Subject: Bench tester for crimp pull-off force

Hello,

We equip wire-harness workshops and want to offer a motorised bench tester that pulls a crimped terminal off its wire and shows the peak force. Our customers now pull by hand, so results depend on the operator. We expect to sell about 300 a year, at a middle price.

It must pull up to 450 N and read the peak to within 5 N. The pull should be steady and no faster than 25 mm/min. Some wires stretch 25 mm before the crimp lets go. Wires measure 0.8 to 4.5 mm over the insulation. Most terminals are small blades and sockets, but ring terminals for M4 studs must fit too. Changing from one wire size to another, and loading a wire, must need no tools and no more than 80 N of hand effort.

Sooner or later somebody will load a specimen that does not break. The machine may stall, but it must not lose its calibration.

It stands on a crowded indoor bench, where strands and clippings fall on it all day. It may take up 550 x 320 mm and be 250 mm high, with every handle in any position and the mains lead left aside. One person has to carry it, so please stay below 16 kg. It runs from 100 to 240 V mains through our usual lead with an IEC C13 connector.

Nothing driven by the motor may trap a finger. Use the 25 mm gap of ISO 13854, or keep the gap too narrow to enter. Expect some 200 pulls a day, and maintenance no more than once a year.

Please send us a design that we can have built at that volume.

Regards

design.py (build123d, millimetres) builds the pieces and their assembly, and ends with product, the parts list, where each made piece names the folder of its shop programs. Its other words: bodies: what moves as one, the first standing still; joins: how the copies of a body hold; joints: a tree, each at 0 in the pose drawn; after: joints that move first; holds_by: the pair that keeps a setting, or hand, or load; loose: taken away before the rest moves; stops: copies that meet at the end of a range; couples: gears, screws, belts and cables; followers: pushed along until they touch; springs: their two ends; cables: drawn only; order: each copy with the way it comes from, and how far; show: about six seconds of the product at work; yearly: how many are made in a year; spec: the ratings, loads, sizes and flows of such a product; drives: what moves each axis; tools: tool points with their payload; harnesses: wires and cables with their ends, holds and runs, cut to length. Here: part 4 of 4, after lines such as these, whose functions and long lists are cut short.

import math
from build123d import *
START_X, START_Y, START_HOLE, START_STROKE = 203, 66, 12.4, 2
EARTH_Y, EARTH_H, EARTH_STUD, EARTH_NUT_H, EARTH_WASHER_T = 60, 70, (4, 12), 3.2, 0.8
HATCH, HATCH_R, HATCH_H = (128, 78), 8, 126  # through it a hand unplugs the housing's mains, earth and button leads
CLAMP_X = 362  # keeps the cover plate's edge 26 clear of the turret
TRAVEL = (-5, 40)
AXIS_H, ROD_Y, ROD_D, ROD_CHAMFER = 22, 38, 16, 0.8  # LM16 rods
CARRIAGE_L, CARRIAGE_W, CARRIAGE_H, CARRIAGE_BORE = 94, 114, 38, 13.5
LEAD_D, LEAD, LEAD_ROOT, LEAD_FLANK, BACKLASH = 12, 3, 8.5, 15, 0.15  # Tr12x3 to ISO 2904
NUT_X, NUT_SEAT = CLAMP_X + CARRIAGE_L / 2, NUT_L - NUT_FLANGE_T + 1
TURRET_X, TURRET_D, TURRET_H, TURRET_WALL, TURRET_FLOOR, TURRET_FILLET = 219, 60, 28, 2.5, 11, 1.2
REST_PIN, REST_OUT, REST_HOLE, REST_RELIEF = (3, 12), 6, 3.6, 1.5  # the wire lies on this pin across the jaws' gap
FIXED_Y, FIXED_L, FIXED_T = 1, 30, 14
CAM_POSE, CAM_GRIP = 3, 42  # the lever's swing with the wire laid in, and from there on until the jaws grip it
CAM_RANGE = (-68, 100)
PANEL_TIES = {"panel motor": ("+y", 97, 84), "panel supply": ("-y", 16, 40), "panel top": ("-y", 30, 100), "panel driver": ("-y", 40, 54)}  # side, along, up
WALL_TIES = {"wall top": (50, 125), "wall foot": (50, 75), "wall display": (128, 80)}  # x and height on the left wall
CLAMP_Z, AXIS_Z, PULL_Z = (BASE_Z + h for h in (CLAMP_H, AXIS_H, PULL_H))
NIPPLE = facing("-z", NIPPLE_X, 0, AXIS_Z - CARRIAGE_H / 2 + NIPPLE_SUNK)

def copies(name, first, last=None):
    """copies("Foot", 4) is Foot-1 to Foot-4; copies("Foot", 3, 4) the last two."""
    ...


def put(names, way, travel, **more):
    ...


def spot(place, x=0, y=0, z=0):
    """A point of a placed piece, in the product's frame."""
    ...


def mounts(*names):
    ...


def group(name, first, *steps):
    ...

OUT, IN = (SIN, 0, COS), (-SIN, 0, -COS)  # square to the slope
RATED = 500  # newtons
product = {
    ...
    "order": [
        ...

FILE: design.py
        group("sensor arm", "Sensor arm-1", put("Turret axle-1", "-z", 35)),
        group("measuring head", "Load cell-1", put("@sensor arm", "+x", 20), put("Cell bolt-2", "+x", 35), put("Cell bracket-1", "-x", 20), put("Cell bolt-1", "-x", 35),
              put(copies("Overload lock nut", 2) + copies("Overload stop nut", 2), "+y", 40), put(copies("Overload screw", 2), "-x", 100)),
        put("@measuring head", "+z", 70), put(copies("Base bolt", 5, 8), "-z", 30),
        put(copies("Standoff", 4), "+z", 20), put("Controller board-1", "+z", 40), put(copies("Board screw", 4), "+z", 20),
        group("supply", "Supply panel-1", put(copies("Panel clinch nut", 2), "+z", 10), put(copies("Driver clinch nut", 2), "-y", 10),
              put(["Power supply-1", "Terminal cover-1"], "+y", 30), put(copies("Supply screw", 2), "-y", 15),
              put("Stepper driver-1", "+y", 30), put(copies("Driver screw", 2), "+y", 30), put(mounts("panel motor"), "+y", 35), put(mounts(*PANEL_TIES)[1:], "-y", 15)),
        put("@supply", "+z", 110), put(copies("Countersunk screw", 9, 10), "-z", 25),
        put("Earth washer-2", "+z", 15), put("Earth screw-1", "+z", 20),
        group("front panel", "Front panel-1", put(copies("Bezel clinch nut", 4), IN, 10)),
        group("rear wall", "Rear wall-1", put(copies("Hatch clinch nut", 4), "+x", 10), put("Earth stud-1", "-x", 20)),
        group("housing", "Shell-1",
              *[{"put": copies("Flange clinch nut", 8)[k::2], "path": [[0, 0, 6], [0, inward, 0], [0, 0, -40]]} for k, inward in enumerate((30, -30))],
              put("@front panel", OUT, 280), put("@rear wall", "-x", 20),
              put(["Mains inlet-1", "Mains rocker-1"], "-x", 45), put("Earth nut-1", "+x", 15),
              put(["Power switch-1", "Power lamp ring-1", "Power button-1"], "+z", 45), put("Power switch nut-1", "-z", 45),
              put(["Start switch-1", "Start button-1"], "+z", 30), {"put": ["Start switch nut-1"], "path": [[0, 0, -25], [0, -20, 0], [0, 0, -60]]},
              {"put": mounts(*WALL_TIES), "path": [[0, 30, 0], [0, 0, -170]]}),
        put("@housing", "+z", 140), put(copies("Countersunk screw", 8), "-z", 25),
        *[{"put": [copy], "path": [[15, 0, 0], [0, -20, HATCH_H - EARTH_H], [-45, 0, 0]]} for copy in ("Earth washer-1", "Earth nut-2")],
        put("Rear cover-1", "-x", 15), put(copies("Rear cover screw", 4), "-x", 20),
        group("display", "Bezel-1", put(copies("Display screw", 4), OUT, 20), put(copies("Display spacer", 4), IN, 15),
              put(["Display board-1", "Display frame-1", "Display panel-1"], IN, 20), put(copies("Display nut", 4), IN, 15)),
        put("@display", OUT, 40), put(copies("Bezel screw", 4), OUT, 20),
        put("Deck seal-1", "+z", 20), put("Cover plate-1", "+z", 20),
        group("fixed jaw", "Fixed jaw-1", put("Wire rest-1", "-y", 15)),
        put("@fixed jaw", "+z", 40), put(copies("Fixed jaw screw", 2), "+z", 50), {"put": ["Sliding jaw-1"], "path": [[0, -REST_OUT, 0], [0, 0, 40]]},
        group("cam", "Cam-1", put("Lever-1", (math.sin(math.radians(CAM_POSE)), -math.cos(math.radians(CAM_POSE)), 0), 20)),
        group("clamp", "Clamp body-1", put("Top link-1", "-y", 15), put(copies("Link screw", 2), "+y", 45), put("@cam", "-z", 20), put("Cam pivot-1", "-z", 35)),
        put("@clamp", "+z", 45), put(copies("Clamp body screw", 4), "+z", 45),
        put("Jaw spring-1", "+y", 35), put("Spring plug-1", "+y", 20),
        put("Wave washer-1", "+z", 15), put("Turret-1", "+z", 30), put("Turret pin-1", "+z", 50),
        put("Test terminal-1", "+z", 20), put(["Test wire-1", "Test conductor-1"], "+x", 140),
    ],
    "show": [
        {"move": {"cam": -60}, "seconds": 0.6}, {"move": {"cam": CAM_GRIP}, "seconds": 0.8},
        {"move": {"start": START_STROKE}, "seconds": 0.2}, {"move": {"start": 0}, "seconds": 0.2},
        {"move": {"pull": 28}, "seconds": 2.4, "steady": True},
        {"move": {"cam": CAM_RANGE[0]}, "seconds": 0.6}, {"move": {"turret": 90}, "seconds": 0.5}, {"move": {"turret": 0}, "seconds": 0.5},
        {"move": {"pull": 0}, "seconds": 0.8}, {"move": {"cam": 0}, "seconds": 0.4},
    ],

    "spec": {
        "size": [None, None, 210],
        "grams": 14600,
        "volts": 230, "watts": 25,
        "work": [{"drive": "screw", "by": "motor", "out": "pull", "travel": TRAVEL[1] - TRAVEL[0], "newtons": RATED, "rated": 960},
                 {"drive": "cam", "by": "hand", "out": "jaw", "travel": 5.1, "newtons": 900}],  # at the teeth, for 60 N on the lever; at a friction of 0.3 they hold 540 N
        "loads": [{"on": "Turret-1", "newtons": RATED, "way": [1, 0, 0], "at": [TURRET_X + TURRET_D / 2 - TURRET_WALL, 0, PULL_Z]},
                  {"on": "Fixed jaw-1", "newtons": RATED, "way": [-1, 0, 0], "at": [CLAMP_X, FIXED_Y, PULL_Z]}],
        "flows": [{"of": "grease", "in": spot(NIPPLE), "out": [CLAMP_X, 0, AXIS_Z + (LEAD_D + CARRIAGE_BORE) / 4]}],  # nipple to screw
        "mates": [["Guide rod-1", "rod LM16"], ["Carriage-1", "bush seat LM16", [NUT_X, ROD_Y, AXIS_Z], [1, 0, 0]]],
    },
}
